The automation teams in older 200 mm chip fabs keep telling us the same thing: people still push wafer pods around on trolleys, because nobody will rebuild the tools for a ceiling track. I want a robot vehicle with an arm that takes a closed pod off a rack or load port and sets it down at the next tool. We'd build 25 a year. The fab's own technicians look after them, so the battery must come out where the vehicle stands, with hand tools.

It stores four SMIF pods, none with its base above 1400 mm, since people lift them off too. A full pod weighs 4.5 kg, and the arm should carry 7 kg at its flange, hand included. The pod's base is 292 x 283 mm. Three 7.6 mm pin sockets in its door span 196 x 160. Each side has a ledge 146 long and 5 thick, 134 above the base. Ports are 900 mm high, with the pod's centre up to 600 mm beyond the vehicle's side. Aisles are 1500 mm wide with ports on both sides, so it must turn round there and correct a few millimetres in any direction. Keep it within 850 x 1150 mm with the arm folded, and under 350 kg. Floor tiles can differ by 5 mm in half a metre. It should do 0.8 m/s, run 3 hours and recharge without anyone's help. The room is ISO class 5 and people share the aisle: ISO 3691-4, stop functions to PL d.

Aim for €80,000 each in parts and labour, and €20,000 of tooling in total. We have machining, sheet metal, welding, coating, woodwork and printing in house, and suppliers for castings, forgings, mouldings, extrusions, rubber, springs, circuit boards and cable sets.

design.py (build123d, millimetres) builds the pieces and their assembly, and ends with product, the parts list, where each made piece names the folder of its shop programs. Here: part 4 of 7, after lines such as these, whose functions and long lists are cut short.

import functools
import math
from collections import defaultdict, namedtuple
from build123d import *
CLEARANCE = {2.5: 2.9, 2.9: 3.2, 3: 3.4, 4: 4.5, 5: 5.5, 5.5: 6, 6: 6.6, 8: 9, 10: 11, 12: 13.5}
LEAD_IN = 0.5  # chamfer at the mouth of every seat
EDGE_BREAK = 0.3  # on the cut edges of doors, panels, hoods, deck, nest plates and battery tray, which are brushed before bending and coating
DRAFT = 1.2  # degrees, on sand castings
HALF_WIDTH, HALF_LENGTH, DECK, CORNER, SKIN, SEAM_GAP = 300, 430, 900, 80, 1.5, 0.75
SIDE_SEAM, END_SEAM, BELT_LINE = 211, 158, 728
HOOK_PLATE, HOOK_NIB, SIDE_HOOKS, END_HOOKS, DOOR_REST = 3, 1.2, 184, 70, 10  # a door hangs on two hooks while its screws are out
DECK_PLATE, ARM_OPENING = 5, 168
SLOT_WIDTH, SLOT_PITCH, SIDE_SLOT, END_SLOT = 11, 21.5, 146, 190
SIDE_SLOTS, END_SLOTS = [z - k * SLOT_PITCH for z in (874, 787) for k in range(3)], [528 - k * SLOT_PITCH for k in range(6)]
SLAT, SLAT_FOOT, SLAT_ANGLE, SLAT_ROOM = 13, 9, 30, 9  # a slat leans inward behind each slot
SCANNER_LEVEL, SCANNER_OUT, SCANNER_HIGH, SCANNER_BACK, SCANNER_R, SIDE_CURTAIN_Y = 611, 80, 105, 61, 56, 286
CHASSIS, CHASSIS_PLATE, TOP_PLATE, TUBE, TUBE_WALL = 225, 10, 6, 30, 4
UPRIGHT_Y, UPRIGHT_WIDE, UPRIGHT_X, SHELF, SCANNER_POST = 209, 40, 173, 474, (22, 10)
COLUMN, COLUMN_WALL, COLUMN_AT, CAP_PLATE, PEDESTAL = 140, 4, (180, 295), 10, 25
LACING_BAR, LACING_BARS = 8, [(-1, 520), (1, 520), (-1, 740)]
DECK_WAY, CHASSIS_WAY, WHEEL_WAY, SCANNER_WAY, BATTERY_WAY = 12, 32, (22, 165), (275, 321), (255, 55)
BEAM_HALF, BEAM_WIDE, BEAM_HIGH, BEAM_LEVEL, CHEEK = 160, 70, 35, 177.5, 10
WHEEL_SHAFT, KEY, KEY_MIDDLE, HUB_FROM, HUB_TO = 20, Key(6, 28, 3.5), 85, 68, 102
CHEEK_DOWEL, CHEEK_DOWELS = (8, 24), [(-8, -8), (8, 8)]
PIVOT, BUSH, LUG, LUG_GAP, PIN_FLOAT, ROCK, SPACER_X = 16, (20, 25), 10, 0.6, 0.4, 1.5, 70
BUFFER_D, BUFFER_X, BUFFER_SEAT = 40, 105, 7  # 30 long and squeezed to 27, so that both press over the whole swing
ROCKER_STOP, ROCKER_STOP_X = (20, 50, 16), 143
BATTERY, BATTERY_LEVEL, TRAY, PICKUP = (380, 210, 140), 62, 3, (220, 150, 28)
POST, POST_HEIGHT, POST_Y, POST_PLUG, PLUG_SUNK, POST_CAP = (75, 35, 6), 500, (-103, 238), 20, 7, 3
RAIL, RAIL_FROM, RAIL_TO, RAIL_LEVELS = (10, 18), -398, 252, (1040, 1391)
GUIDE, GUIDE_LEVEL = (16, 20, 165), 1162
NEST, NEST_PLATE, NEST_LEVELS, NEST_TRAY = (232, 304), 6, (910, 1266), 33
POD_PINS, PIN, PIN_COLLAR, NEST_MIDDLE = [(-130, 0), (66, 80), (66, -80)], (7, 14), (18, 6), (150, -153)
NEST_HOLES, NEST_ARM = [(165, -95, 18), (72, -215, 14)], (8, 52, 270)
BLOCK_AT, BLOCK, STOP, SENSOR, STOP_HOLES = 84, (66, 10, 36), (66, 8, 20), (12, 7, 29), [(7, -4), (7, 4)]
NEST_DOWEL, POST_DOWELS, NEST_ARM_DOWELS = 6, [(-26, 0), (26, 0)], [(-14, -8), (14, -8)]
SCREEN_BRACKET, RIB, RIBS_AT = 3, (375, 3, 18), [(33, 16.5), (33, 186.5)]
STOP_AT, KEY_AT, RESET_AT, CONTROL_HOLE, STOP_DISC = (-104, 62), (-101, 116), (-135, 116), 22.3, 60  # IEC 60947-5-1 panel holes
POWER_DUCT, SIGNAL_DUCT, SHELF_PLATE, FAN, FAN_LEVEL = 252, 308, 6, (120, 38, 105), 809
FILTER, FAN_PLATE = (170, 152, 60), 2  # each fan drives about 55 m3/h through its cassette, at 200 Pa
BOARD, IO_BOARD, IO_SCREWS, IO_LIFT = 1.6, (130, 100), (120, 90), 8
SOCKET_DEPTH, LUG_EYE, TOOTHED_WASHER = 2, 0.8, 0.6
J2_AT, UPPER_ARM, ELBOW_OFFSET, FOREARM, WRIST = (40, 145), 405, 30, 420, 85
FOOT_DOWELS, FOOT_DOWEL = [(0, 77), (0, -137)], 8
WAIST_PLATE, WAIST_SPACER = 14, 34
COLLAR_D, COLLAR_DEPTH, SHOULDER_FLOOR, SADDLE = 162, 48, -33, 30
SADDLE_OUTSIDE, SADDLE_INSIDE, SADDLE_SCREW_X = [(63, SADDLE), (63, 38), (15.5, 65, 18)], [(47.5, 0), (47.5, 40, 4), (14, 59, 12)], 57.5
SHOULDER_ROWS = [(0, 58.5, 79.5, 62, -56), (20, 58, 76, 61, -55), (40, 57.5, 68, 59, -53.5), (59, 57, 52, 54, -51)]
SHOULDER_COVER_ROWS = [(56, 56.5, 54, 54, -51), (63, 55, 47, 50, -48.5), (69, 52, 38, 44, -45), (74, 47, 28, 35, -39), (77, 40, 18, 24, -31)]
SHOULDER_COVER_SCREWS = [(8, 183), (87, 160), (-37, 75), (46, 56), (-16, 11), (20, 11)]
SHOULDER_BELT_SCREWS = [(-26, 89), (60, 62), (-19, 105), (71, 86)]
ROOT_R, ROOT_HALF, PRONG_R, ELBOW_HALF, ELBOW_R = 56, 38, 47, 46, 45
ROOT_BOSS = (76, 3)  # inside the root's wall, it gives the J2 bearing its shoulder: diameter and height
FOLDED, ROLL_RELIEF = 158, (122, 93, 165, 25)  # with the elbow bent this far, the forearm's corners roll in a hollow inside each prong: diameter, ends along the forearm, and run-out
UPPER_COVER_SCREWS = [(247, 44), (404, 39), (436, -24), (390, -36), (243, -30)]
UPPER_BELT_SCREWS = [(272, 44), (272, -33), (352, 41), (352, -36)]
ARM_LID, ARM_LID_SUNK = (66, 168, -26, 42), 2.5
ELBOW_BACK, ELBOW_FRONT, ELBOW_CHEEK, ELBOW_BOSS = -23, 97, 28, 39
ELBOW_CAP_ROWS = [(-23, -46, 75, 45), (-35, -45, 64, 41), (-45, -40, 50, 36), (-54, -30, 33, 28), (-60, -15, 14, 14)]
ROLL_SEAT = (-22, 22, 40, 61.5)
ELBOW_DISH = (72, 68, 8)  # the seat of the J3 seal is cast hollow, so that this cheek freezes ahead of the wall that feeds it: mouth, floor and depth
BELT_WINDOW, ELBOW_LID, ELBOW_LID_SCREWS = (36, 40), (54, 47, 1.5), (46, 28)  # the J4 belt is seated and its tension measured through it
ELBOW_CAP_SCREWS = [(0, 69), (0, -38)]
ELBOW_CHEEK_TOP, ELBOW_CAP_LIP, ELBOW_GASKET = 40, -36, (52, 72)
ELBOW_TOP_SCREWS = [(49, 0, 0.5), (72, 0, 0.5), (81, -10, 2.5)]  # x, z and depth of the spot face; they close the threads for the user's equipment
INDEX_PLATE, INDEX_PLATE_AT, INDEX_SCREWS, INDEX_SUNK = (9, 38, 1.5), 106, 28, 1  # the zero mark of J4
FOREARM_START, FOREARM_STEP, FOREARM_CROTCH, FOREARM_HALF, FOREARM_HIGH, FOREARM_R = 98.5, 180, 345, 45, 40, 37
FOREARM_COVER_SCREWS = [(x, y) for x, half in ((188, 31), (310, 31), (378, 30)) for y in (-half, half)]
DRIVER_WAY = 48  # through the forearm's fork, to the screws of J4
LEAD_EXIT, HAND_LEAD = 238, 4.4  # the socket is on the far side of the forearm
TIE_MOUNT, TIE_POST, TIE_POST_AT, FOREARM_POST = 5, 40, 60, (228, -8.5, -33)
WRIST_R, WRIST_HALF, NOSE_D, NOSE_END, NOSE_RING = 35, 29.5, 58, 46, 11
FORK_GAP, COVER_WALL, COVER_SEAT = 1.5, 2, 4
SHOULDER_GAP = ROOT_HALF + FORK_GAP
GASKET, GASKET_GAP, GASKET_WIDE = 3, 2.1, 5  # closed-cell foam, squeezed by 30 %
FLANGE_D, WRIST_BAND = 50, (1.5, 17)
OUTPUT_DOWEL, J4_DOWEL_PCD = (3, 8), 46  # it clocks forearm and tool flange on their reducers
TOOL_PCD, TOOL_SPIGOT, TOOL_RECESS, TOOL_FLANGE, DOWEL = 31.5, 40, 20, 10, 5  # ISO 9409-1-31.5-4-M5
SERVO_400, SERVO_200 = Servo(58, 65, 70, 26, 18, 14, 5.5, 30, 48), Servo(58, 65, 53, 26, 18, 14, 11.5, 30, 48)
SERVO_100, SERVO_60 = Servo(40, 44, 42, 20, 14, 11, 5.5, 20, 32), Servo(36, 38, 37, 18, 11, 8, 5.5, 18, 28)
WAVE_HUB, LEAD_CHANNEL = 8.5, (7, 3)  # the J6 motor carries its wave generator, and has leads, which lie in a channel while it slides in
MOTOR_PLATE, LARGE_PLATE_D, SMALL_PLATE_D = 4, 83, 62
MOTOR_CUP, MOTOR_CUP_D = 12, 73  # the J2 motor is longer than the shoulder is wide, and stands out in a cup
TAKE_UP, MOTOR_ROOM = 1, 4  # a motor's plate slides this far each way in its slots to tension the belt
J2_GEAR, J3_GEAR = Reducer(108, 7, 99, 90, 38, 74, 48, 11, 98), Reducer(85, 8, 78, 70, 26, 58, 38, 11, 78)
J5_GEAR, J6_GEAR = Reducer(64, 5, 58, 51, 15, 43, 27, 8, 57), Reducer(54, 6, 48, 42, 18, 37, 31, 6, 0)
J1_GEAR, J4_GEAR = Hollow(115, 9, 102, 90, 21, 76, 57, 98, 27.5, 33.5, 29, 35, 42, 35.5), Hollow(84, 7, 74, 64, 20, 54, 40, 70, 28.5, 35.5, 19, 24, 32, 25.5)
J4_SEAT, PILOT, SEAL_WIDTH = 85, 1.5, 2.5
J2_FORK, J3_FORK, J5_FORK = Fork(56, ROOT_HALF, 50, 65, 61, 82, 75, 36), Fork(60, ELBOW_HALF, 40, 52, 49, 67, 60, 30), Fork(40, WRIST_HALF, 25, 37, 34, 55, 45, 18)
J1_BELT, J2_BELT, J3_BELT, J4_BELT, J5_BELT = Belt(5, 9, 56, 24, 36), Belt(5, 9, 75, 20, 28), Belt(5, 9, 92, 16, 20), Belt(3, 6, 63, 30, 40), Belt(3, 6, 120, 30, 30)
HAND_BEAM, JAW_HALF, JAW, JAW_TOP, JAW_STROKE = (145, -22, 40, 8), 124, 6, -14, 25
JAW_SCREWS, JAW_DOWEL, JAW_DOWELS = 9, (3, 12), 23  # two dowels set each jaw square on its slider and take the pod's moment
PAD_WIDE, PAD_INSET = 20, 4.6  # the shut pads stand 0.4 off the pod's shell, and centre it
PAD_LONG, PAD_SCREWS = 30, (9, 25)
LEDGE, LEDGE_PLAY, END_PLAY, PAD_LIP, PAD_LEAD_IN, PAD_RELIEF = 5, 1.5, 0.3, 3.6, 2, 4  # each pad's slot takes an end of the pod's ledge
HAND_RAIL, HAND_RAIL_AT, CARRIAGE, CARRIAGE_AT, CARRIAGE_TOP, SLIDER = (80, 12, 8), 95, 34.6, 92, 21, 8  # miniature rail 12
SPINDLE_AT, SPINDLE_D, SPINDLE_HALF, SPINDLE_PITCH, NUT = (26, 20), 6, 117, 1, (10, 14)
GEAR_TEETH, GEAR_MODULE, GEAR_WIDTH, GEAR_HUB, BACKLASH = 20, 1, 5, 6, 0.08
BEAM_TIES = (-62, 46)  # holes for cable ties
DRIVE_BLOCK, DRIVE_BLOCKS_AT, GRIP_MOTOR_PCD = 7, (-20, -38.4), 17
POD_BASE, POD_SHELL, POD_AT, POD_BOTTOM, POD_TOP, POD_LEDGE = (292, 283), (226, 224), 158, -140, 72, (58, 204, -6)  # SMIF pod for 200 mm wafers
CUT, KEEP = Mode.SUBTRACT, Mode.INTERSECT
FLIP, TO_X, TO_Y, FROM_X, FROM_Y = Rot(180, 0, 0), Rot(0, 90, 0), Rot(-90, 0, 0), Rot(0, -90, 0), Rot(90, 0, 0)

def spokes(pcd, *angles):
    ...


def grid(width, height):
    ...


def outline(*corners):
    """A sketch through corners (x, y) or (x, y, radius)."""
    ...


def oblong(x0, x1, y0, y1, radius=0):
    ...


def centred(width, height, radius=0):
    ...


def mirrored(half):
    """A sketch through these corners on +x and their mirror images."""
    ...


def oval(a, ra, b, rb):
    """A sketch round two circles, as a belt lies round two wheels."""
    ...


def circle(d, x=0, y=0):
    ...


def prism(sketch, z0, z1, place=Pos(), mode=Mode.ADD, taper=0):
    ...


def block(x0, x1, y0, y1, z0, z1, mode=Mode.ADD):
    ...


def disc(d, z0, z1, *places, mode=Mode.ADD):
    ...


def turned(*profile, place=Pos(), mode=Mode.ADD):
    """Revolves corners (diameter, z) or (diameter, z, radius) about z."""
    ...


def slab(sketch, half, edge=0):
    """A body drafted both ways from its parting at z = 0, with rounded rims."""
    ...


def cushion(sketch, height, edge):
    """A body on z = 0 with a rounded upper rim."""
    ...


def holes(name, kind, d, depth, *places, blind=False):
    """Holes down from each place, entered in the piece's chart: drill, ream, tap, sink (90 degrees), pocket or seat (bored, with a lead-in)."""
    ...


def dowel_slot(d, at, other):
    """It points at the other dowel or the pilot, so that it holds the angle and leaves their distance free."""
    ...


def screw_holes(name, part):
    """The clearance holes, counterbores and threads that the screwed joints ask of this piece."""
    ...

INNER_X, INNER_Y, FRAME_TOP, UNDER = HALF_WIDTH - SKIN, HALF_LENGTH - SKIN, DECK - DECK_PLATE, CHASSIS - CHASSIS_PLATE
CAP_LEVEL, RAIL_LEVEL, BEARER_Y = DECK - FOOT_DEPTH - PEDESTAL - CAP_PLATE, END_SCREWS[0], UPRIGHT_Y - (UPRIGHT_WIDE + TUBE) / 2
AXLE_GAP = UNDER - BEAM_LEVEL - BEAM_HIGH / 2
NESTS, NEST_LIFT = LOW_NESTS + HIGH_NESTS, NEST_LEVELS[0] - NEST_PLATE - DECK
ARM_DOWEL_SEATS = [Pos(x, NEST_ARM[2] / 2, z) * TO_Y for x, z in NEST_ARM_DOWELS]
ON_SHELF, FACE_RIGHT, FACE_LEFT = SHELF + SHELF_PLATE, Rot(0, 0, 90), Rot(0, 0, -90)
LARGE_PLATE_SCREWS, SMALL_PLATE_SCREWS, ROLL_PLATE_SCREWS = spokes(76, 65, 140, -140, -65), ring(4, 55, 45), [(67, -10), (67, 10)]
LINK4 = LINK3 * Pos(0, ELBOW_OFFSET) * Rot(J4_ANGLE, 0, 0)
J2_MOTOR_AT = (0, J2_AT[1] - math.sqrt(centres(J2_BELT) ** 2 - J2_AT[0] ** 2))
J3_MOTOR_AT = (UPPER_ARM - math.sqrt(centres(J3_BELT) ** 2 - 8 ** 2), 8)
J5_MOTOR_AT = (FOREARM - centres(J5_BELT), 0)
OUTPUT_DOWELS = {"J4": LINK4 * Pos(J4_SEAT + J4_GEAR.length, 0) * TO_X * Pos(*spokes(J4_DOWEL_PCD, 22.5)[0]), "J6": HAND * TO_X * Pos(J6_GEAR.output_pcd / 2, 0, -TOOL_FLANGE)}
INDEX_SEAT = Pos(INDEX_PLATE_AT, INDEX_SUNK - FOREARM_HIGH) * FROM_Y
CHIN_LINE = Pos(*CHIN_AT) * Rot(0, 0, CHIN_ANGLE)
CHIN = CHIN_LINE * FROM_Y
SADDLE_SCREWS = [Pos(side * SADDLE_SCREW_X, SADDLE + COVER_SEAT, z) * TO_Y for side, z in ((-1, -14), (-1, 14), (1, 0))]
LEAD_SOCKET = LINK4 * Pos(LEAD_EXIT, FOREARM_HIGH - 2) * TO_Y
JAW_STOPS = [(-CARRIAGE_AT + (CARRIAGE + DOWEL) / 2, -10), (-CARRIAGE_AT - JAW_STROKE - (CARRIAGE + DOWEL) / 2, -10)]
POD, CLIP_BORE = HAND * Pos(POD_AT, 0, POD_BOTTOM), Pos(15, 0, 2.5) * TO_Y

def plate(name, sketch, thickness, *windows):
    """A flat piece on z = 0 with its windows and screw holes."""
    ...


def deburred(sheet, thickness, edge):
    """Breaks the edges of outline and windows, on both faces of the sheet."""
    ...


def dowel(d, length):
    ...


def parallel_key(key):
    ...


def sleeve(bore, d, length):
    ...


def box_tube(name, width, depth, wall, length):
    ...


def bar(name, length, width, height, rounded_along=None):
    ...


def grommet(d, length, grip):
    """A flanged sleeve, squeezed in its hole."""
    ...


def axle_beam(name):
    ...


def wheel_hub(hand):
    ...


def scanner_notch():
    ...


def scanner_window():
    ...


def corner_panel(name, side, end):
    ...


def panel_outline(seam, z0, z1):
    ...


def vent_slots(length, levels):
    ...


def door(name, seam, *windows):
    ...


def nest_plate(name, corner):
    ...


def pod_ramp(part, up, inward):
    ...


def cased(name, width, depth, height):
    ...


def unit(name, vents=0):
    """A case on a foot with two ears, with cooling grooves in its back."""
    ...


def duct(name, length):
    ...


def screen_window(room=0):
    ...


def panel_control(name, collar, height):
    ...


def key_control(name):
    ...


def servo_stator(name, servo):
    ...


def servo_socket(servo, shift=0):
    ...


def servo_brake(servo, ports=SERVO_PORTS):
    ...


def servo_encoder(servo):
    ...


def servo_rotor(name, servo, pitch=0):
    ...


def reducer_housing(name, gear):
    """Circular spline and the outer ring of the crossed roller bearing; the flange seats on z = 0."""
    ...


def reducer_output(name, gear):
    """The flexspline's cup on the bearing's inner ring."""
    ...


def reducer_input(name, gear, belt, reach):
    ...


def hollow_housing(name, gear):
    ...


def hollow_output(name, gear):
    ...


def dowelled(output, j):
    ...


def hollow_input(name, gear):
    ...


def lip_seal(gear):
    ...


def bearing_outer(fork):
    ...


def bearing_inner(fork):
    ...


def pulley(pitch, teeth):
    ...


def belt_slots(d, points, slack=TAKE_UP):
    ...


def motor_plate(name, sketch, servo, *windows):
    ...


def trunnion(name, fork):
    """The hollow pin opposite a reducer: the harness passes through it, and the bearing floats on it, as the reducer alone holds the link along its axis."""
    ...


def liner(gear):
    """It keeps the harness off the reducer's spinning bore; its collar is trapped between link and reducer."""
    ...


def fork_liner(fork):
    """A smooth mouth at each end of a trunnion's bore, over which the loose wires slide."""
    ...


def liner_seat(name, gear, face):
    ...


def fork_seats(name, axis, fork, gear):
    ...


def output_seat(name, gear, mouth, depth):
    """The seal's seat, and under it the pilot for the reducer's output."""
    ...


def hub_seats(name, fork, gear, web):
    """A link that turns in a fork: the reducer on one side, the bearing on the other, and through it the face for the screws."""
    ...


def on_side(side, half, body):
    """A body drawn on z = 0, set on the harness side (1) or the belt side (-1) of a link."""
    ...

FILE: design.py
# ---------------------------------------------------------------- arm: shoulder
# Saddle and elbow cap have gaskets between the cheeks. Where a cover closes on a milled face, the film of sealant is not drawn

def shoulder_contour(z, r, base, front, back, floor=0):
    """From the deck up the front, round J2 and down the back."""
    crown = [Vector(J2_AT) + Vector(p) for p in spokes(2 * r, -20, 10, 40, 70, 100, 130, 160)]
    down = Vector(spokes(2, 250)[0])
    points = [(base, floor), (0.6 * base + 0.4 * front, 16), (front, 38), crown[0] + down * 52, crown[0] + down * 26, *crown,
              crown[-1] + down * 30, crown[-1] + down * 70, (back, 55), (0.55 * back - 0.45 * base, 27), (-base, floor)]
    points = [Vector(p) + Vector(0, 0, z) for p in points]
    steps = [0, 17, 40, 78, 104, *range(130, 311, 30), 340, 380, 427, 457, 487]
    return Wire([Edge.make_spline(points, parameters=steps), Edge.make_line(points[-1], points[0])])


def shoulder_skin(stock=0):
    half = J2_FORK.half + stock
    with BuildPart() as part:
        add(Solid.make_loft([shoulder_contour(*row, floor=-3) for row in SHOULDER_ROWS]))
        split(bisect_by=Plane.XY.offset(half), keep=Keep.BOTTOM)
        mirror(about=Plane.XY)
        add(shoulder_collar(stock))
    return part.part


def shoulder_collar(stock):
    with BuildPart() as part:
        disc(COLLAR_D, -COLLAR_DEPTH - 2 * stock, 0, TO_Y)
        add(slab(oblong(-90, 90, -COLLAR_DEPTH - 4, -0.5), J2_FORK.half + stock), mode=KEEP)
    return part.part


def shoulder_room(beyond=1):
    """The tub round the motor, the gap of the fork, and the windows in the cheeks."""
    out = J2_FORK.half + beyond
    with BuildPart() as part:
        turned((0, SHOULDER_FLOOR), (146, SHOULDER_FLOOR, 4), (146, -9, 4), (100, 27), (0, 27), place=TO_Y)
        block(-80, 80, -40, 40, -80, -48, CUT)
        block(-80, 80, -40, 40, 48, 80, CUT)
        add(slab(outline((-47, -20, 6), (47, -20, 6), (47, 36, 6), (20, 51, 6), (-20, 51, 6), (-47, 36, 6)), 47.5, 4))
        add(slab(outline((-90, SADDLE), (120, SADDLE), (120, 222), (-20, 222)), SHOULDER_GAP))
        prism(oval((-29, 32), 15, (-12, 54), 16), 46, out)
        disc(SERVO_400.corners + MOTOR_ROOM, -out, -30, J2_MOTOR_AT)
    return part.part


def make_shoulder():
    with BuildPart() as part:
        add(shoulder_skin())
        add(shoulder_room(), mode=CUT)
        fork_seats("Shoulder", J2_AT, J2_FORK, J2_GEAR)
        output_seat("Shoulder", J1_GEAR, Pos(0, -COLLAR_DEPTH) * FROM_Y, 7)
        liner_seat("Shoulder", J1_GEAR, Pos(0, 7 - COLLAR_DEPTH) * FROM_Y)
        screw_holes("Shoulder", part)
    return part.part


def make_shoulder_cover():
    wall = 3
    inner = [(z - 0.5 * k - 0.5, r - wall, base - wall, front - wall, back + wall, wall) for k, (z, r, base, front, back) in enumerate(SHOULDER_COVER_ROWS)]
    with BuildPart() as room:
        add(Solid.make_loft([shoulder_contour(*row) for row in inner]))
        disc(12, 50, 80, *SHOULDER_COVER_SCREWS, mode=CUT)
    with BuildPart() as part:
        disc(COLLAR_D, -4, 0.5, TO_Y)  # fills the deck's opening
        split(bisect_by=Plane.XY.offset(J2_FORK.half))
        add(Solid.make_loft([shoulder_contour(*row) for row in SHOULDER_COVER_ROWS]))
        add(room.part, mode=CUT)
        screw_holes("Shoulder cover", part)
    return part.part


def shoulder_belt_body(inset):
    """It tucks in at the bottom, to turn in the deck's opening."""
    low = Vector(J2_MOTOR_AT) - (Vector(J2_AT) - Vector(J2_MOTOR_AT)).normalized() * 8
    with BuildPart() as part:
        add(on_side(-1, J2_FORK.half, cushion(oval(low, 45 - inset, J2_AT, 57 - inset), 38 - inset, 16 - inset)))
        turned((0, -30), (164 - 2 * inset, -30), (164 - 2 * inset, 1.5 + inset), (300, 8 + inset), (300, 220), (0, 220), place=TO_Y, mode=KEEP)
        if inset:
            disc(11, -100, -50, *SHOULDER_BELT_SCREWS, mode=CUT)
    return part.part


def make_shoulder_belt_cover():
    with BuildPart() as part:
        add(shoulder_belt_body(0))
        add(shoulder_belt_body(COVER_WALL), mode=CUT)
        screw_holes("Shoulder belt cover", part)
    return part.part


def saddle_band(low, high):
    """The gasket's way round the saddle's arch, between two levels."""
    with BuildSketch() as band:
        add(mirrored(SADDLE_INSIDE))
        offset(amount=GASKET_WIDE)
        add(mirrored(SADDLE_INSIDE), mode=CUT)
        add(oblong(-COLLAR_D, COLLAR_D, low, high), mode=KEEP)
    return band.sketch


def make_saddle():  # closes the tub between the cheeks
    half = SHOULDER_GAP - GASKET_GAP
    with BuildPart() as part:
        add(slab(mirrored(SADDLE_OUTSIDE), half))
        prism(mirrored(SADDLE_INSIDE), -half, half, mode=CUT)
        add(make_saddle_gasket(), mode=CUT)  # its rebates in the feet
        holes("Saddle", "drill", CLEARANCE[4], COVER_SEAT, *SADDLE_SCREWS)
        screw_holes("Saddle", part)
    return part.part


def make_saddle_gasket():  # a strip that is stuck round both arches and along both feet
    half, rebate = SHOULDER_GAP - GASKET_GAP, SADDLE + GASKET_GAP
    foot = Vector(0, half * math.tan(math.radians(DRAFT)), half)
    with BuildPart() as part:
        extrude(saddle_band(rebate - GASKET, rebate), amount=foot.length, dir=foot.normalized())
        prism(saddle_band(SADDLE, J2_AT[1]), 0, GASKET, Pos(foot))
        mirror(about=Plane.XY)
    return part.part


# ---------------------------------------------------------------- arm: upper arm

def upper_arm_side(inset):
    """The root round J2, a nearly straight back, and a hollow front that runs into the fork."""
    r, end = ROOT_R - inset, J3_MOTOR_AT[0]
    back, front = spokes(2 * r, 89, -79)
    with BuildSketch() as side:
        with BuildLine():
            root = ThreePointArc(back, (-r, 0), front)
            throat = JernArc(root @ 1, root % 1, 1000 + inset, -11)
            Polyline(throat @ 1, (end, (throat @ 1).Y), (end, back[1] - (end - back[0]) * math.tan(math.radians(1))), back)
        make_face()
        fillet(side.vertices().group_by(Axis.X)[-1], 15)
    return side.sketch


def prong_side(inset):
    return oval(J3_MOTOR_AT, PRONG_R - inset, (UPPER_ARM, 0), PRONG_R - inset)


def upper_arm_skin(stock=0):
    with BuildPart() as part:
        add(slab(upper_arm_side(0), ROOT_HALF, 5))
        add(slab(prong_side(0), J3_FORK.half + stock))
    return part.part


def upper_arm_room(beyond=1):
    x0, x1, y0, y1 = ARM_LID
    out, inside, (boss, high) = J3_FORK.half + beyond, ROOT_HALF - 7, ROOT_BOSS
    gap, (d, start, end, run_out) = outline((283, 75), (273, -5), (190, -56), (190, -70), (475, -70), (475, 75)), ROLL_RELIEF
    with BuildPart() as hollows:
        turned((0, start - run_out), (d - 2 * run_out, start - run_out), (d, start, 10), (d, end), (0, end), place=Pos(UPPER_ARM, 0) * Rot(0, 0, -FOLDED) * ROLL_AXIS)
        add(slab(gap, d / 2 + 1), mode=KEEP)
    with BuildPart() as part:
        add(slab(upper_arm_side(6), inside, 4))
        turned((0, inside - high), (boss, inside - high, 3), (boss + 2 * high, inside), (0, inside), mode=CUT)  # the boss behind the bearing
        disc(2 * ROOT_R, -ROOT_HALF, J2_GEAR.length - J2_FORK.half + 9, mode=CUT)  # the cup that takes the reducer
        add(slab(gap, ELBOW_HALF + FORK_GAP))
        add(hollows.part)
        disc(SERVO_200.corners + MOTOR_ROOM, -out, 52, J3_MOTOR_AT)
        disc(56, -30, 52, (J3_MOTOR_AT[0] - 12, J3_MOTOR_AT[1]))
        disc(60, 0, out, (J3_MOTOR_AT[0] - 4, J3_MOTOR_AT[1]))
        prism(oblong(x0 + 12, x1 - 14, y0 + 12, y1 - 12, 10), 20, ROOT_HALF + beyond)
    return part.part


def make_upper_arm():
    with BuildPart() as part:
        add(upper_arm_skin())
        add(upper_arm_room(), mode=CUT)
        prism(oblong(*ARM_LID, 8), ROOT_HALF - ARM_LID_SUNK, ROOT_HALF + 1, mode=CUT)
        hub_seats("Upper arm", J2_FORK, J2_GEAR, 7)
        fork_seats("Upper arm", (UPPER_ARM, 0), J3_FORK, J3_GEAR)
        screw_holes("Upper arm", part)
    return part.part


def upper_cover(name, side, height, edge, screws):
    with BuildPart() as room:
        add(cushion(prong_side(1.3 + COVER_WALL), height - COVER_WALL, edge - COVER_WALL))
        disc(10.5 if side > 0 else 12, 0, height, *screws, mode=CUT)
    with BuildPart() as part:
        add(on_side(side, J3_FORK.half, cushion(prong_side(1.3), height, edge)))
        add(on_side(side, J3_FORK.half, room.part), mode=CUT)
        screw_holes(name, part)
    return part.part


def make_upper_arm_lid():
    x0, x1, y0, y1 = ARM_LID
    return plate("Upper arm lid", oblong(x0 + 0.5, x1 - 0.5, y0 + 0.5, y1 - 0.5, 8), 1.5)


# ---------------------------------------------------------------- arm: elbow

ROLL_AXIS = Pos(0, ELBOW_OFFSET) * TO_X


def elbow_skin(stock=0):
    with BuildPart() as belly:  # round the J4 motor
        add(slab(outline((-10, -45, 14), (50, -40, 20), (92, 0, 14), (60, 40, 14), (-10, 40, 14)), 30, 12))
        if stock:
            add(slab(CHIN_LINE * oblong(-100, 100, -stock, 100), 40), mode=KEEP)
        else:
            split(bisect_by=Plane(CHIN), keep=Keep.BOTTOM)
    with BuildPart() as part:
        disc(2 * ELBOW_R, ELBOW_BACK - 3, ELBOW_FRONT + 2 * stock, ROLL_AXIS)
        add(slab(oblong(ELBOW_BACK - 2.5, ELBOW_FRONT + 3, -50, 90), 50), mode=KEEP)
        add(belly.part)
        add(slab(circle(2 * PRONG_R - 1), ELBOW_HALF))
        if stock:
            mouth, floor, depth = ELBOW_DISH
            turned((0, 0), (mouth, 0), (floor, depth, 3), (0, depth), place=Pos(0, 0, -ELBOW_HALF), mode=CUT)
    return part.part


def elbow_room(beyond=1):
    with BuildPart() as part:
        turned((0, -15), (76, -15, 4), (76, J4_SEAT - 11, 4), (J4_GEAR.body - 5, J4_SEAT - 11), (J4_GEAR.body - 5, ELBOW_FRONT + beyond), (0, ELBOW_FRONT + beyond + 1), place=ROLL_AXIS)
        disc(2 * PRONG_R - 4, ELBOW_CHEEK, 50, Pos(), FLIP, mode=CUT)
        add(slab(outline((-30, -35), (35, -33.5, 8), (55, -23.5, 8), (62, 10), (20, 62), (-30, 62)), 23))
        prism(outline((ELBOW_BOSS - 2, 50), (ELBOW_BOSS + 14, 50), (ELBOW_BOSS + 14, 80), (ELBOW_BOSS + 1, 80), (ELBOW_BOSS + 1, 60), (ELBOW_BOSS - 2, 57)), -40, 40, mode=CUT)  # the boss for the motor's plate
        add(slab(CHIN_LINE * oblong(-BELT_WINDOW[0] / 2, BELT_WINDOW[0] / 2, -10 - beyond / 2, 22, 7), BELT_WINDOW[1] / 2, 5))
        disc(46, 0, 60, ROLL_AXIS)
        add(slab(oblong(-70, ELBOW_BACK - 2, -62, 62), ELBOW_CHEEK))
    return part.part


def make_elbow():
    with BuildPart() as part:
        add(elbow_skin())
        add(elbow_room(), mode=CUT)
        prism(mirrored([(ELBOW_CHEEK, -60), (ELBOW_CHEEK, ELBOW_CHEEK_TOP), (50, ELBOW_CHEEK_TOP), (50, 80)]), -ELBOW_BACK, 60, FROM_X, CUT)  # the face for the cap
        prism(oblong(*ROLL_SEAT, 8), -ELBOW_BOSS, 4 - ELBOW_BOSS, FROM_X, CUT)
        hub_seats("Elbow", J3_FORK, J3_GEAR, 5)
        holes("Elbow", "pocket", J4_GEAR.flange + 1, ELBOW_FRONT - J4_SEAT, ROLL_AXIS * Pos(0, 0, ELBOW_FRONT))
        holes("Elbow", "seat", J4_GEAR.body, J4_GEAR.depth + 1, ROLL_AXIS * Pos(0, 0, J4_SEAT))
        for x, z, sunk in ELBOW_TOP_SCREWS:
            holes("Elbow", "pocket", 9, sunk, Pos(x, ELBOW_OFFSET + ELBOW_R, z) * TO_Y)
        screw_holes("Elbow", part)
    return part.part


def elbow_cap_section(x, bottom, top, half):
    """Round above, like the tube that it closes, and narrower below."""
    upper, lower = top - half, bottom + 0.6 * half
    points = [(u, upper + v) for u, v in spokes(2 * half, 0, 45, 90, 135, 180)] + [(u, lower + 0.75 * v) for u, v in spokes(1.6 * half, 195, 235, 270, 305, 345)]
    return Wire([Edge.make_spline([Vector(x, y, z) for z, y in points], periodic=True, parameters=[0, 1, 2, 3, 4, 5.4, 6.1, 6.8, 7.5, 8.2, 9.6])])


def make_elbow_cap():
    """Its rim closes on the elbow's milled back, and its side walls on gaskets between the cheeks."""
    wall, side, notch = 2.5, ELBOW_CHEEK - GASKET_GAP, 2 * PRONG_R + 1
    with BuildPart() as room:
        add(Solid.make_loft([elbow_cap_section(x + 0.4 * k + 0.6, bottom + wall, top - wall, half - wall) for k, (x, bottom, top, half) in enumerate(ELBOW_CAP_ROWS)]))
        split(bisect_by=Plane.ZX.offset(ELBOW_CAP_LIP))
        disc(notch + 2 * wall, side - wall, 50, Pos(), FLIP, mode=CUT)
        disc(10, 0, 70, *(FROM_X * Pos(*p) for p in ELBOW_CAP_SCREWS), mode=CUT)
    with BuildPart() as part:
        add(Solid.make_loft([elbow_cap_section(*row) for row in ELBOW_CAP_ROWS]))
        add(room.part, mode=CUT)
        disc(notch, side, 50, Pos(), FLIP, mode=CUT)
        disc(ELBOW_GASKET[0], -ELBOW_CHEEK, ELBOW_CHEEK, mode=CUT)
        screw_holes("Elbow cap", part)
    return part.part


def make_elbow_gasket():
    with BuildPart() as part:
        add(sleeve(*ELBOW_GASKET, GASKET))
        split(bisect_by=Plane.YZ.offset(ELBOW_BACK), keep=Keep.BOTTOM)
    return part.part


def make_elbow_lid():
    return plate("Elbow lid", centred(*ELBOW_LID[:2], 7), ELBOW_LID[2])


# ---------------------------------------------------------------- arm: forearm and wrist

def forearm_side(start, inset):
    with BuildSketch() as side:
        add(oval((FOREARM_START - 10, 0), FOREARM_HIGH - inset, (FOREARM, 0), FOREARM_R - inset))
        add(oblong(0, start, -50, 50), mode=CUT)
    return side.sketch


def forearm_skin(stock=0):
    with BuildPart() as part:
        add(slab(forearm_side(FOREARM_START - 9, 0), FOREARM_HALF, 4.5))
        if stock:
            add(slab(oblong(FOREARM_START - 1.5 * stock, 500, -60, 60), 50), mode=KEEP)
        else:
            split(bisect_by=Plane.YZ.offset(FOREARM_START))
        for side in (Pos(), FLIP):  # the seats of the covers
            prism(outline((FOREARM_STEP + 2 * stock, J5_FORK.half + stock), (500, J5_FORK.half + stock), (500, 50), (FOREARM_STEP, 50)), -50, 50, side * FROM_Y, CUT)
    return part.part

def forearm_room(beyond=1):
    out = J5_FORK.half + beyond
    with BuildPart() as part:
        prism(oblong(-33, 33, -31, 31, 9), J4_SEAT + J4_GEAR.length + 8, FOREARM_CROTCH - 7, TO_X)
        disc(DRIVER_WAY, FOREARM_CROTCH - 8, FOREARM_CROTCH + 2, TO_X)
        add(slab(oblong(FOREARM_CROTCH, FOREARM + 60, -60, 60), WRIST_HALF + FORK_GAP))
        disc(DRIVER_WAY + 8, FOREARM_CROTCH, FOREARM_CROTCH + 3, TO_X)
        disc(SERVO_100.corners + MOTOR_ROOM, -out, 0, J5_MOTOR_AT)
        prism(oval((J5_MOTOR_AT[0] - 78, 0), 19, (J5_MOTOR_AT[0] + 20, 0), 19), 0, out)
    return part.part


def make_forearm():
    face = J4_SEAT + J4_GEAR.length
    with BuildPart() as part:
        add(forearm_skin())
        add(forearm_room(), mode=CUT)
        fork_seats("Forearm", (FOREARM, 0), J5_FORK, J5_GEAR)
        output_seat("Forearm", J4_GEAR, Pos(FOREARM_START, 0) * FROM_X, face - FOREARM_START)
        liner_seat("Forearm", J4_GEAR, Pos(face, 0) * FROM_X)
        holes("Forearm", "pocket", 21, 2, Pos(LEAD_EXIT, FOREARM_HIGH) * TO_Y)
        holes("Forearm", "tap", 16, 10, LINK4.inverse() * LEAD_SOCKET)
        holes("Forearm", "tap", 4, 8, FOREARM_POST)
        holes("Forearm", "ream", OUTPUT_DOWEL[0], 8, LINK4.inverse() * OUTPUT_DOWELS["J4"] * FLIP)
        prism(centred(INDEX_PLATE[0] + 1, INDEX_PLATE[1] + 1, 4), 0, 3, INDEX_SEAT, CUT)
        screw_holes("Forearm", part)
    return part.part


def forearm_cover(name, side, height, start, start_r):
    """A rim that lies flush with the forearm's root, and a crown that on the harness side widens toward the wrist."""
    crown = lambda inset: cushion(oval((start, 0), start_r - inset, (FOREARM, 0), FOREARM_R - 2 - inset), height - inset, min(height - 1, 12) - inset)
    with BuildPart() as room:
        add(crown(COVER_WALL))
        disc(9, 0, height, *FOREARM_COVER_SCREWS, mode=CUT)
    with BuildPart() as part:
        add(on_side(side, J5_FORK.half, cushion(forearm_side(FOREARM_STEP + 1, 0.9), FOREARM_HALF - J5_FORK.half - 0.5, 3)))
        add(on_side(side, J5_FORK.half, crown(0)))
        add(on_side(side, J5_FORK.half, room.part), mode=CUT)
        screw_holes(name, part)
    return part.part


def make_forearm_plug():  # it is pulled out to reach the screws of J4
    d = DRIVER_WAY + 0.6
    with BuildPart() as part:
        turned((0, 1.5), (d + 4, 1.5), (d + 5, 0), (d, 0), (d, -6), (d - 1.5, -7), (d - 6, -7), (d - 6, -0.5), (0, -0.5))
    return part.part


def make_index_plate():
    return plate("Index plate", centred(*INDEX_PLATE[:2], 4), INDEX_PLATE[2], outline((-INDEX_PLATE[0] / 2, -1.5), (2 - INDEX_PLATE[0] / 2, 0), (-INDEX_PLATE[0] / 2, 1.5)))


def wrist_skin(stock=0):
    with BuildPart() as part:
        add(slab(circle(2 * WRIST_R), WRIST_HALF, 2))
        add(slab(circle(2 * (WRIST_R + WRIST_BAND[0])), WRIST_BAND[1], 3))
        disc(NOSE_D, 0, NOSE_END + 2 * stock, TO_X)
        add(slab(oblong(-50, NOSE_END + 3, -50, 50), 50), mode=KEEP)
    return part.part


def wrist_room(beyond=1):
    with BuildPart() as part:
        turned((0, -23), (SERVO_60.corners + 2, -23, 4), (SERVO_60.corners + 2, NOSE_END + beyond), (0, NOSE_END + beyond + 1), place=TO_X)
    return part.part


def make_wrist():
    with BuildPart() as part:
        add(wrist_skin())
        add(wrist_room(), mode=CUT)
        hub_seats("Wrist", J5_FORK, J5_GEAR, 2.5)
        screw_holes("Wrist", part)
    return part.part


def make_wrist_ring():
    """It centres the J6 motor on its reducer."""
    floor = NOSE_RING - J6_GEAR.thick
    with BuildPart() as part:
        turned((SERVO_60.pilot + 1, 0), (NOSE_D + 2, 0), (NOSE_D + 2, NOSE_RING - 1), (NOSE_D, NOSE_RING), (J6_GEAR.flange + 1, NOSE_RING), (J6_GEAR.flange, NOSE_RING - LEAD_IN),
               (J6_GEAR.flange, floor), (SERVO_60.pilot, floor), (SERVO_60.pilot, LEAD_IN))
        screw_holes("Wrist ring", part)
    return part.part


def make_tool_flange():
    """ISO 9409-1-31.5-4-M5"""
    back = -TOOL_FLANGE - PILOT
    with BuildPart() as part:
        turned((0, -5), (TOOL_RECESS, -5), (TOOL_RECESS, -LEAD_IN), (TOOL_RECESS + 1, 0), (TOOL_SPIGOT - 1, 0), (TOOL_SPIGOT, -LEAD_IN), (TOOL_SPIGOT, -5), (FLANGE_D - 1, -5), (FLANGE_D, -5.5), (FLANGE_D, back),
               (J6_GEAR.output, back), (J6_GEAR.output, -TOOL_FLANGE), (0, -TOOL_FLANGE))
        Hole(6)
        holes("Tool flange", "ream", DOWEL, TOOL_FLANGE, (-TOOL_PCD / 2, 0, 0))
        holes("Tool flange", "ream", OUTPUT_DOWEL[0], TOOL_FLANGE, (J6_GEAR.output_pcd / 2, 0, 0))
        prism(dowel_slot(OUTPUT_DOWEL[0], (J6_GEAR.output_pcd / 2, 0), (0, 0)), -TOOL_FLANGE, 0, mode=CUT)
        screw_holes("Tool flange", part)
    return part.part


# ---------------------------------------------------------------- hand

def make_hand_beam():
    half, low, high, thickness = HAND_BEAM
    side = [(half, low, 5), (half, 12, 5), (72, 12, 8), (58, high, 6)]
    with BuildPart() as part:
        add(plate("Hand beam", outline(*side, *((-x, y, r) for x, y, r in side[::-1])), thickness))
        holes("Hand beam", "seat", TOOL_RECESS, thickness, FLIP)
        holes("Hand beam", "ream", DOWEL, thickness, *((*p, thickness) for p in [(0, TOOL_PCD / 2), *JAW_STOPS]))
        holes("Hand beam", "drill", 4, thickness, *((x, low + 4.5, thickness) for x in BEAM_TIES))
    return part.part


def make_centring_plug():  # pressed into the beam, sliding in the flange's recess
    tight, free = TOOL_RECESS + 0.04, TOOL_RECESS - 0.03
    with BuildPart() as part:
        turned((0, -4), (free - 1, -4), (free, -3.5), (free, 0), (tight, 0.2), (tight, 7.5), (tight - 1, 8), (0, 8))
    return part.part


def rail_section(play):
    half, waist, top = HAND_RAIL[1] / 2 + play, 5 + play, HAND_RAIL[2] + play
    side = [(half, 0), (half, 3.6), (waist, 4.6), (waist, 5.4), (half, 6.4), (half, top)]
    return outline(*side, *((-x, y) for x, y in side[::-1]))


def make_hand_rail():
    with BuildPart() as part:
        prism(rail_section(0), -HAND_RAIL[0] / 2, HAND_RAIL[0] / 2, FACE_RIGHT * FROM_Y)
        screw_holes("Hand rail", part)
    return part.part


def make_hand_carriage():
    with BuildPart() as part:
        block(-11, 11, -13.5, 13.5, 3, CARRIAGE_TOP - HAND_BEAM[3])
        block(-CARRIAGE / 2, CARRIAGE / 2, -13, 13, 3, 12.5)
        prism(rail_section(0.05), -20, 20, FACE_RIGHT * FROM_Y, CUT)
        screw_holes("Hand carriage", part)
    return part.part


def slider(name, side):
    start, top = CARRIAGE_AT - 16, CARRIAGE_TOP + SLIDER
    with BuildPart() as part:
        prism(outline((start, -15), (JAW_HALF, -15), (JAW_HALF, 15), (start + NUT[1], 15, 5), (start + NUT[1], 35), (start, 35)), CARRIAGE_TOP, top)
        block(start, start + NUT[1], 17, 35, 12, top)
        if side < 0:
            mirror(about=Plane.YZ, mode=Mode.REPLACE)
        holes(name, "ream", NUT[0], NUT[1], Pos(side * start, *SPINDLE_AT) * Rot(0, -90 * side, 0))
        holes(name, "ream", JAW_DOWEL[0], JAW_DOWEL[1] - JAW + 1, *(Pos(side * JAW_HALF, y, top - SLIDER / 2) * Rot(0, 90 * side, 0) for _, y in grid(0, JAW_DOWELS)), blind=True)
        screw_holes(name, part)
    return part.part


def make_jaw_pad():
    """As the jaw shuts, the slot slides over an end of the pod's ledge: the floor carries the pod, and the lip above holds it down."""
    floor, half = POD_LEDGE[2] - JAW_TOP, (LEDGE + LEDGE_PLAY) / 2
    roof = floor + 2 * half
    with BuildPart() as part:
        prism(outline((-7, 0), (PAD_LONG, 0), (PAD_LONG, floor), (-END_PLAY, floor), (-END_PLAY, roof), (PAD_LIP, roof), (PAD_LIP, roof + 6), (-7, roof + 6, 3)), -PAD_WIDE / 2, PAD_WIDE / 2, FROM_Y)
        for side in (FROM_Y, TO_Y):
            prism(oval((half - END_PLAY, 0), half + PAD_LEAD_IN, (PAD_LONG + 10, 0), half + PAD_LEAD_IN), -PAD_WIDE / 2, PAD_LEAD_IN + 1 - PAD_WIDE / 2, Pos(0, 0, floor + half) * side, CUT, taper=45)
        holes("Jaw pad", "drill", PAD_RELIEF, PAD_WIDE, *(Pos(-END_PLAY, PAD_WIDE / 2, z) * TO_Y for z in (floor, roof)))
        screw_holes("Jaw pad", part)
    return part.part


def make_jaw_clip():
    with BuildPart() as part:
        prism(oblong(-5, 20, -4, 4, 2), 0, 1.5)
        add(cushion(oblong(5, 20, -4, 4, 2), 6, 1))
        disc(2.5, -4, 4, CLIP_BORE, mode=CUT)
        screw_holes("Jaw clip", part)
    return part.part


def make_drive_block():  # bearing of the lead screw and seat of the motor
    with BuildPart() as part:
        add(plate("Drive block", oblong(-12, 12, -12, 32, 2), DRIVE_BLOCK))
        holes("Drive block", "ream", SPINDLE_D, DRIVE_BLOCK, (0, 0, DRIVE_BLOCK))
        holes("Drive block", "ream", 9, DRIVE_BLOCK, (0, GEAR_TEETH * GEAR_MODULE, DRIVE_BLOCK))
    return part.part


def grip_gear_blank():
    tip, end = GEAR_MODULE * (GEAR_TEETH + 2), GEAR_WIDTH + GEAR_HUB
    with BuildPart() as part:
        turned((0, 0), (tip, 0), (tip, GEAR_WIDTH), (15, GEAR_WIDTH), (15, end - LEAD_IN), (14, end), (0, end))
        holes("Grip gear", "ream", SPINDLE_D, end, (0, 0, end))
        screw_holes("Grip gear", part)
    return part.part


def make_grip_gear():
    pitch = GEAR_MODULE * GEAR_TEETH / 2
    base, root = pitch * math.cos(math.radians(20)), pitch - 1.25 * GEAR_MODULE
    involute = lambda r: math.sqrt(max(r / base, 1) ** 2 - 1) - math.acos(min(base / r, 1))
    half_gap = lambda r: math.degrees(math.pi / (2 * GEAR_TEETH) + BACKLASH / (2 * pitch) + involute(r) - involute(pitch))
    radii = (root, base, pitch, pitch + 1.2 * GEAR_MODULE)
    left, right = ([spokes(2 * r, side * half_gap(r))[0] for r in radii] for side in (1, -1))
    with BuildSketch() as gap:
        with BuildLine():
            Polyline(left[1], left[0], right[0], right[1])
            ThreePointArc(*right[1:])
            Line(right[3], left[3])
            ThreePointArc(*left[1:])
        make_face()
    cutter = extrude(gap.sketch, amount=GEAR_WIDTH + 1, both=True)
    with BuildPart() as part:
        add(grip_gear_blank())
        with PolarLocations(0, GEAR_TEETH):
            add(cutter, mode=CUT)
    return part.part


def make_grip_motor():
    with BuildPart() as part:
        turned((0, -62), (20, -62), (22, -60), (22, -19), (21, -18.5), (22, -18), (22, 0), (8.97, 0), (8.97, 2), (6.1, 2), (6.1, -2), (10.2, -2), (10.2, -6), (0, -6))
        screw_holes("Grip motor", part)
    return part.part


def make_grip_motor_shaft():
    with BuildPart() as part:
        disc(SPINDLE_D - 0.04, -5.9, 18)
        disc(10, -5.9, -2.1)
    return part.part


def make_hand_hood():
    floor = HAND_BEAM[3]
    with BuildPart() as part:
        add(Pos(0, 0, floor) * cushion(oblong(-54, 54, 11, 62, 6), 30, 3))
        prism(oblong(-52, 52, 13, 60, 4), floor, floor + 28, mode=CUT)
        for side in (-1, 1):
            prism(oblong(side * 40 - 6, side * 40 + 6, 1, 12.5, 2), floor, floor + 2.5)
        block(-60, 60, SPINDLE_AT[0] - 4, SPINDLE_AT[0] + 4, floor, SPINDLE_AT[1] + 4, CUT)
        block(-18, 18, 5, 15, floor, floor + 6, CUT)  # over the flange's screws
        block(50, 60, 42, 50, floor, SPINDLE_AT[1] + 4, CUT)  # for the motor's lead
        screw_holes("Hand hood", part)
    return part.part


def make_camera():
    """It looks forward under the beam; its display is on the sloping back."""
    back = Pos(0, -50, -27) * Rot(-147, 0, 0)
    with BuildPart() as part:
        prism(outline((30, -27, 5), (-12, -27, 5), (-42, -73, 5), (-28, -96, 5), (30, -96, 5)), -38, 38, FROM_X)
        chamfer(part.faces().filter_by(Axis.X).edges(), 4)
        prism(oblong(-30, 30, -112, -90, 3), -18, 8)
        prism(oblong(-26, 26, -18, 18, 3), -1.5, 2, back, CUT)
        for x in (-30, 30):  # keys beside the display, and lamps on top
            disc(4, -2, 1, *(back * Pos(x, y) for y in (-10, 0, 10)))
            prism(centred(6, 10, 2), 0, 1.5, Pos(x, -27, -4) * TO_Y)
        disc(NOSE_D + 9, -30, 0, mode=CUT)  # clears the wrist
        for side in (-1, 1):
            prism(oblong(side * 28 - 6, side * 28 + 6, -34, -8, 3), HAND_BEAM[3], HAND_BEAM[3] + 7)
        screw_holes("Camera", part)
    return part.part


def pod_plan(size, inset=0):
    return oblong(inset - size[0] / 2, size[0] / 2 - inset, inset - size[1] / 2, size[1] / 2 - inset, 30 - inset)


def make_pod_shell():
    height = POD_TOP - POD_BOTTOM
    with BuildPart() as part:
        add(cushion(pod_plan(POD_SHELL), height, 12))
        prism(pod_plan(POD_BASE), 0, 20)
        add(Pos(0, 0, height) * cushion(circle(70), 4, 2))
        add(cushion(pod_plan(POD_SHELL, 3), height - 3, 9), mode=CUT)
        prism(pod_plan(POD_BASE, 4), 0, 16, mode=CUT)
    return part.part


def make_pod_door():
    with BuildPart() as part:
        prism(pod_plan(POD_BASE, 4), 0, 16)
        disc(PIN[0] + 0.6, 0, PIN[1] + 0.5, *((-x, -y) for x, y in POD_PINS), mode=CUT)  # for the nest's pins
    return part.part


def make_pod_handle():
    half = (POD_LEDGE[1] - POD_LEDGE[0]) / 2
    horn = [(26, 22, 20), (22, 82, 8), (44, 94, 4), (38, 104, 4), (20, 96, 8)]
    with BuildPart() as part:
        prism(oblong(4 - half, half - 4, 0, 74, 5), 0, 8)
        block(-half, half, 0, 5, 0, 22)  # the ledge that the jaws lift
        prism(outline(*horn, *((-x, y, r) for x, y, r in horn[::-1])), 8, 20)
        prism(oval((0, 42), 13, (0, 74), 10), 12, 20, mode=CUT)
    return part.part


def make_side_upright():
    return box_tube("Side upright", TUBE, UPRIGHT_WIDE, TUBE_WALL, FRAME_TOP - TOP_PLATE - CHASSIS)


def make_end_upright():
    return box_tube("End upright", TUBE, TUBE, TUBE_WALL, RAIL_LEVEL - CHASSIS - 1.5 * TUBE)


def make_end_rail():
    return box_tube("End rail", TUBE, TUBE, TUBE_WALL, 2 * UPRIGHT_X + TUBE)


def make_shelf_bearer():
    return box_tube("Shelf bearer", TUBE, TUBE, TUBE_WALL, 2 * INNER_X - 10)


def make_lacing_bar():
    return plate("Lacing bar", circle(LACING_BAR), 2 * (INNER_X - TUBE))


def make_scanner_post():
    return bar("Scanner post", *SCANNER_POST, FRAME_TOP - TOP_PLATE - CHASSIS)


def make_column():
    return box_tube("Column", COLUMN, COLUMN, COLUMN_WALL, CAP_LEVEL - CHASSIS)


def make_column_cap():
    return plate("Column cap", oblong(90, INNER_X - TUBE, 156, INNER_Y - TUBE, 20), CAP_PLATE, circle(60, *COLUMN_AT), oblong(253, 290, 231, 270, 6))


def make_deck_grommet():
    return grommet(DECK_WAY, TOP_PLATE + DECK_PLATE, TOP_PLATE)


def make_post_grommet():
    return grommet(DECK_WAY, POST[2], POST[2] - 1)


def make_chassis_grommet():
    return grommet(CHASSIS_WAY, CHASSIS_PLATE, CHASSIS_PLATE - 1)


def make_rear_beam():
    return axle_beam("Rear beam")


def make_axle_spacer():
    return bar("Axle spacer", 50, BEAM_WIDE, AXLE_GAP)


def make_rocker_bush():
    return sleeve(PIVOT + 0.02, BUSH[0] + 0.04, BUSH[1])


def make_rocker_buffer():
    return plate("Rocker buffer", circle(BUFFER_D), AXLE_GAP + BUFFER_SEAT + 0.3)


def make_rocker_stop():
    return bar("Rocker stop", *ROCKER_STOP)


def make_door_rest():
    return bar("Door rest", DOOR_REST, DOOR_REST, TUBE)


def make_cheek_dowel():
    return dowel(*CHEEK_DOWEL)


def make_post_dowel():
    return dowel(NEST_DOWEL, 32)


def make_nest_dowel():
    return dowel(NEST_DOWEL, 16)


def make_toothed_washer():
    with BuildPart() as part:
        add(sleeve(5.3, 10, TOOTHED_WASHER))
        with PolarLocations(5, 10):
            Box(2.4, 1.2, 2, mode=CUT)
    return part.part


def make_end_washer():
    return sleeve(8.4, 30, 2)


def make_wheel_key():
    return parallel_key(KEY)


def make_right_hand_wheel_hub():
    return wheel_hub(1)


def make_left_hand_wheel_hub():
    return wheel_hub(-1)


def make_front_left_panel(edge=EDGE_BREAK):
    return deburred(corner_panel("Front left panel", -1, -1), SKIN, edge)


def make_front_right_panel(edge=EDGE_BREAK):
    return deburred(corner_panel("Front right panel", 1, -1), SKIN, edge)


def make_rear_left_panel(edge=EDGE_BREAK):
    return deburred(corner_panel("Rear left panel", -1, 1), SKIN, edge)


def make_rear_right_panel(edge=EDGE_BREAK):
    return deburred(corner_panel("Rear right panel", 1, 1), SKIN, edge)


def make_side_door(edge=EDGE_BREAK):
    return deburred(door("Side door", SIDE_SEAM), SKIN, edge)


def make_vent_panel(edge=EDGE_BREAK):
    return deburred(plate("Vent panel", panel_outline(SIDE_SEAM, BELT_LINE + SEAM_GAP, FRAME_TOP - 0.5), SKIN, vent_slots(SIDE_SLOT, SIDE_SLOTS)), SKIN, edge)


def make_side_filter():  # its gaskets seal on fan plate and panel, so that all the fan's air leaves through it; the pleats are one block
    width, height, depth = FILTER
    with BuildPart() as part:
        prism(centred(width, height), -0.8, depth)
        for z0, z1 in ((-1, 6), (depth - SLAT_ROOM, depth)):
            prism(centred(width - 6, height - 6), z0, z1, mode=CUT)
        block(-SIDE_SLOT / 2, SIDE_SLOT / 2, -height, 0, depth - SKIN, depth, CUT)  # over the lowest slat's foot
    return part.part


def make_end_filter():
    with BuildPart() as part:
        prism(centred(220, 150), -2.5, SLAT_ROOM)
        prism(centred(210, 140), 0, SLAT_ROOM, mode=CUT)
    return part.part


def make_console_rib():
    return bar("Console rib", *RIB)


def make_end_bezel():
    return plate("End bezel", outline((1.5 - SCANNER_BACK, -68), (64, -68, 48), (64, 68, 48), (1.5 - SCANNER_BACK, 68)), 3, scanner_notch())


def make_side_bezel():
    return plate("Side bezel", outline((-70, -68, 14), (70, -68, 5), (70, 68, 5), (-70, 68, 14)), 3, scanner_window())


def make_guard_rail():
    return bar("Guard rail", RAIL[0], RAIL_TO - RAIL_FROM, RAIL[1], Axis.Y)


def make_pod_guide():
    return bar("Pod guide", *GUIDE, Axis.Z)


def make_lower_nest_plate(edge=EDGE_BREAK):
    return deburred(nest_plate("Lower nest plate", CORNER - 6), NEST_PLATE, edge)


def make_upper_nest_plate(edge=EDGE_BREAK):
    return deburred(nest_plate("Upper nest plate", 6), NEST_PLATE, edge)


def make_nest_spacer():
    return sleeve(4.5, 12, NEST_LIFT)


def make_nest_arm():
    with BuildPart() as part:
        add(bar("Nest arm", NEST_ARM[1] - NEST_ARM[0], NEST_ARM[2], 32))
        holes("Nest arm", "ream", NEST_DOWEL, 11, *ARM_DOWEL_SEATS, blind=True)
    return part.part


def make_nest_stop():
    with BuildPart() as part:
        Box(*STOP)
        pod_ramp(part, Axis.Z, Axis.Y)
        holes("Nest stop", "drill", 2.5, STOP[1], *(Pos(x, -STOP[1] / 2, z) * FROM_Y for x, z in STOP_HOLES))
        screw_holes("Nest stop", part)
    return part.part


def make_pod_sensor():
    _, depth, height = SENSOR
    with BuildPart() as part:
        add(bar("Pod sensor", *SENSOR))
        disc(6, 0, 0.5, *(Pos(0, -depth / 2, z) * TO_Y for z in (-9, -2)), mode=CUT)  # sender and receiver
        prism(centred(6, 2, 0.8), 0, 0.5, Pos(0, -depth / 2, height / 2 - 2) * TO_Y, CUT)  # lamp
    return part.part


def make_battery():
    end = -BATTERY[0] / 2
    with BuildPart() as part:
        add(cased("Battery", *BATTERY))
        prism(oblong(end - 40, end + 20, -60, 60, 18) - oblong(end - 30, end + 30, -50, 50, 8), 85, 97)  # the handle
    return part.part


def make_charging_pickup():
    return cased("Charging pickup", *PICKUP)


def make_main_fuse():
    return unit("Main fuse")


def make_charge_fuse():
    return unit("Charge fuse")


def make_main_contactor():
    return unit("Main contactor")


def make_fuse_block():
    return unit("Fuse block")


def make_inverter():
    return unit("Inverter", 9)


def make_converter():
    return unit("Converter", 5)


def make_wheel_amplifier():
    return unit("Wheel amplifier", 6)


def make_arm_controller():
    return unit("Arm controller", 18)


def make_power_duct():
    return duct("Power duct", POWER_DUCT)


def make_shelf():
    return plate("Shelf", oblong(-262, 262, -187, 187, 6), SHELF_PLATE)


def make_signal_duct():
    return duct("Signal duct", SIGNAL_DUCT)


def make_industrial_pc():
    return unit("Industrial PC", 9)


def make_router():
    return unit("Router")


def make_safety_controller():
    return unit("Safety controller")


def make_board_spacer():
    return sleeve(3.2, 6, IO_LIFT)


def make_screen_glass():
    return plate("Screen glass", screen_window(), 1)


def make_stop_disc():
    return sleeve(CONTROL_HOLE, STOP_DISC, 1)


def make_stop_button_body():
    return panel_control("Stop button body", 30, 10)


def make_key_switch():
    return key_control("Key switch")


def make_reset_button():
    return key_control("Reset button")


def make_release_button():
    return panel_control("Release button", 28, 9)


def make_ring_nut():
    return sleeve(22, 29, 6)


def make_foot_dowel():
    return dowel(FOOT_DOWEL, 24)


def make_waist_spacer():
    return sleeve(4, 8, WAIST_SPACER)


def make_upper_arm_cover():
    return upper_cover("Upper arm cover", 1, 19, 14, UPPER_COVER_SCREWS)


def make_upper_arm_belt_cover():
    return upper_cover("Upper arm belt cover", -1, 31, 16, UPPER_BELT_SCREWS)


def make_forearm_cover():
    return forearm_cover("Forearm cover", 1, 12, 222, 20)


def make_forearm_belt_cover():
    return forearm_cover("Forearm belt cover", -1, 20.5, 276, 35)


def make_j2_trunnion():
    return trunnion("J2 trunnion", J2_FORK)


def make_j3_trunnion():
    return trunnion("J3 trunnion", J3_FORK)


def make_j5_trunnion():
    return trunnion("J5 trunnion", J5_FORK)


def make_j1_liner():
    return liner(J1_GEAR)


def make_j2_liner():
    return fork_liner(J2_FORK)


def make_j3_liner():
    return fork_liner(J3_FORK)


def make_j4_liner():
    return liner(J4_GEAR)


def make_large_motor_plate():
    return motor_plate("Large motor plate", circle(LARGE_PLATE_D), SERVO_400, *belt_slots(3, LARGE_PLATE_SCREWS))


def make_small_motor_plate():
    return motor_plate("Small motor plate", circle(SMALL_PLATE_D), SERVO_100, *belt_slots(3, SMALL_PLATE_SCREWS))


def make_servo_400_w_stator():
    return servo_stator("Servo 400 W stator", SERVO_400)


def make_servo_400_w_brake():
    return servo_brake(SERVO_400)


def make_servo_400_w_encoder():
    return servo_encoder(SERVO_400)


def make_servo_400_w_rotor():
    return servo_rotor("Servo 400 W rotor", SERVO_400, J2_BELT.pitch)


def make_servo_200_w_stator():
    return servo_stator("Servo 200 W stator", SERVO_200)


def make_servo_200_w_brake():
    return servo_brake(SERVO_200)


def make_servo_200_w_encoder():
    return servo_encoder(SERVO_200)


def make_servo_200_w_rotor():
    return servo_rotor("Servo 200 W rotor", SERVO_200, J3_BELT.pitch)


def make_servo_100_w_stator():
    return servo_stator("Servo 100 W stator", SERVO_100)


def make_servo_100_w_brake():
    return servo_brake(SERVO_100)


def make_servo_100_w_encoder():
    return servo_encoder(SERVO_100)


def make_servo_100_w_rotor():
    return servo_rotor("Servo 100 W rotor", SERVO_100, J5_BELT.pitch)


def make_servo_60_w_stator():
    return servo_stator("Servo 60 W stator", SERVO_60)


def make_servo_60_w_brake():
    width, depth = LEAD_CHANNEL
    with BuildPart() as part:
        add(servo_brake(SERVO_60, {}))
        prism(oval((0, 0), width / 2, (0, SERVO_60.brake), width / 2), -depth, 0, servo_socket(SERVO_60), CUT)
    return part.part


def make_servo_60_w_encoder():
    return servo_encoder(SERVO_60)


def make_servo_60_w_rotor():
    return servo_rotor("Servo 60 W rotor", SERVO_60)


def make_j1_reducer_housing():
    return hollow_housing("J1 reducer housing", J1_GEAR)


def make_j1_reducer_output():
    return hollow_output("J1 reducer output", J1_GEAR)


def make_j1_wave_generator():
    return hollow_input("J1 wave generator", J1_GEAR)


def make_j2_reducer_housing():
    return reducer_housing("J2 reducer housing", J2_GEAR)


def make_j2_reducer_output():
    return reducer_output("J2 reducer output", J2_GEAR)


def make_j2_wave_generator():
    return reducer_input("J2 wave generator", J2_GEAR, J2_BELT, MOTOR_CUP + SERVO_400.reach)


def make_j3_reducer_housing():
    return reducer_housing("J3 reducer housing", J3_GEAR)


def make_j3_reducer_output():
    return reducer_output("J3 reducer output", J3_GEAR)


def make_j3_wave_generator():
    return reducer_input("J3 wave generator", J3_GEAR, J3_BELT, SERVO_200.reach)


def make_j4_reducer_housing():
    return hollow_housing("J4 reducer housing", J4_GEAR)


def make_j4_reducer_output():
    return dowelled(hollow_output("J4 reducer output", J4_GEAR), "J4")


def make_j4_wave_generator():
    return hollow_input("J4 wave generator", J4_GEAR)


def make_j5_reducer_housing():
    return reducer_housing("J5 reducer housing", J5_GEAR)


def make_j5_reducer_output():
    return reducer_output("J5 reducer output", J5_GEAR)


def make_j5_wave_generator():
    return reducer_input("J5 wave generator", J5_GEAR, J5_BELT, SERVO_100.reach)


def make_j6_reducer_housing():
    """Open at the back: it slides over the wave generator."""
    with BuildPart() as part:
        add(reducer_housing("J6 reducer housing", J6_GEAR))
        Hole(J6_GEAR.output / 2 + 0.05)
    return part.part


def make_j6_reducer_output():
    return dowelled(reducer_output("J6 reducer output", J6_GEAR), "J6")


def make_j1_seal():
    return lip_seal(J1_GEAR)


def make_j2_seal():
    return lip_seal(J2_GEAR)


def make_j3_seal():
    return lip_seal(J3_GEAR)


def make_j4_seal():
    return lip_seal(J4_GEAR)


def make_j5_seal():
    return lip_seal(J5_GEAR)


def make_j2_bearing_outer_ring():
    return bearing_outer(J2_FORK)

def make_j2_bearing_inner_ring():
    return bearing_inner(J2_FORK)


def make_j3_bearing_outer_ring():
    return bearing_outer(J3_FORK)


def make_j3_bearing_inner_ring():
    return bearing_inner(J3_FORK)


def make_j5_bearing_outer_ring():
    return bearing_outer(J5_FORK)


def make_j5_bearing_inner_ring():
    return bearing_inner(J5_FORK)


def make_pulley_24():
    return pulley(J1_BELT.pitch, J1_BELT.motor)
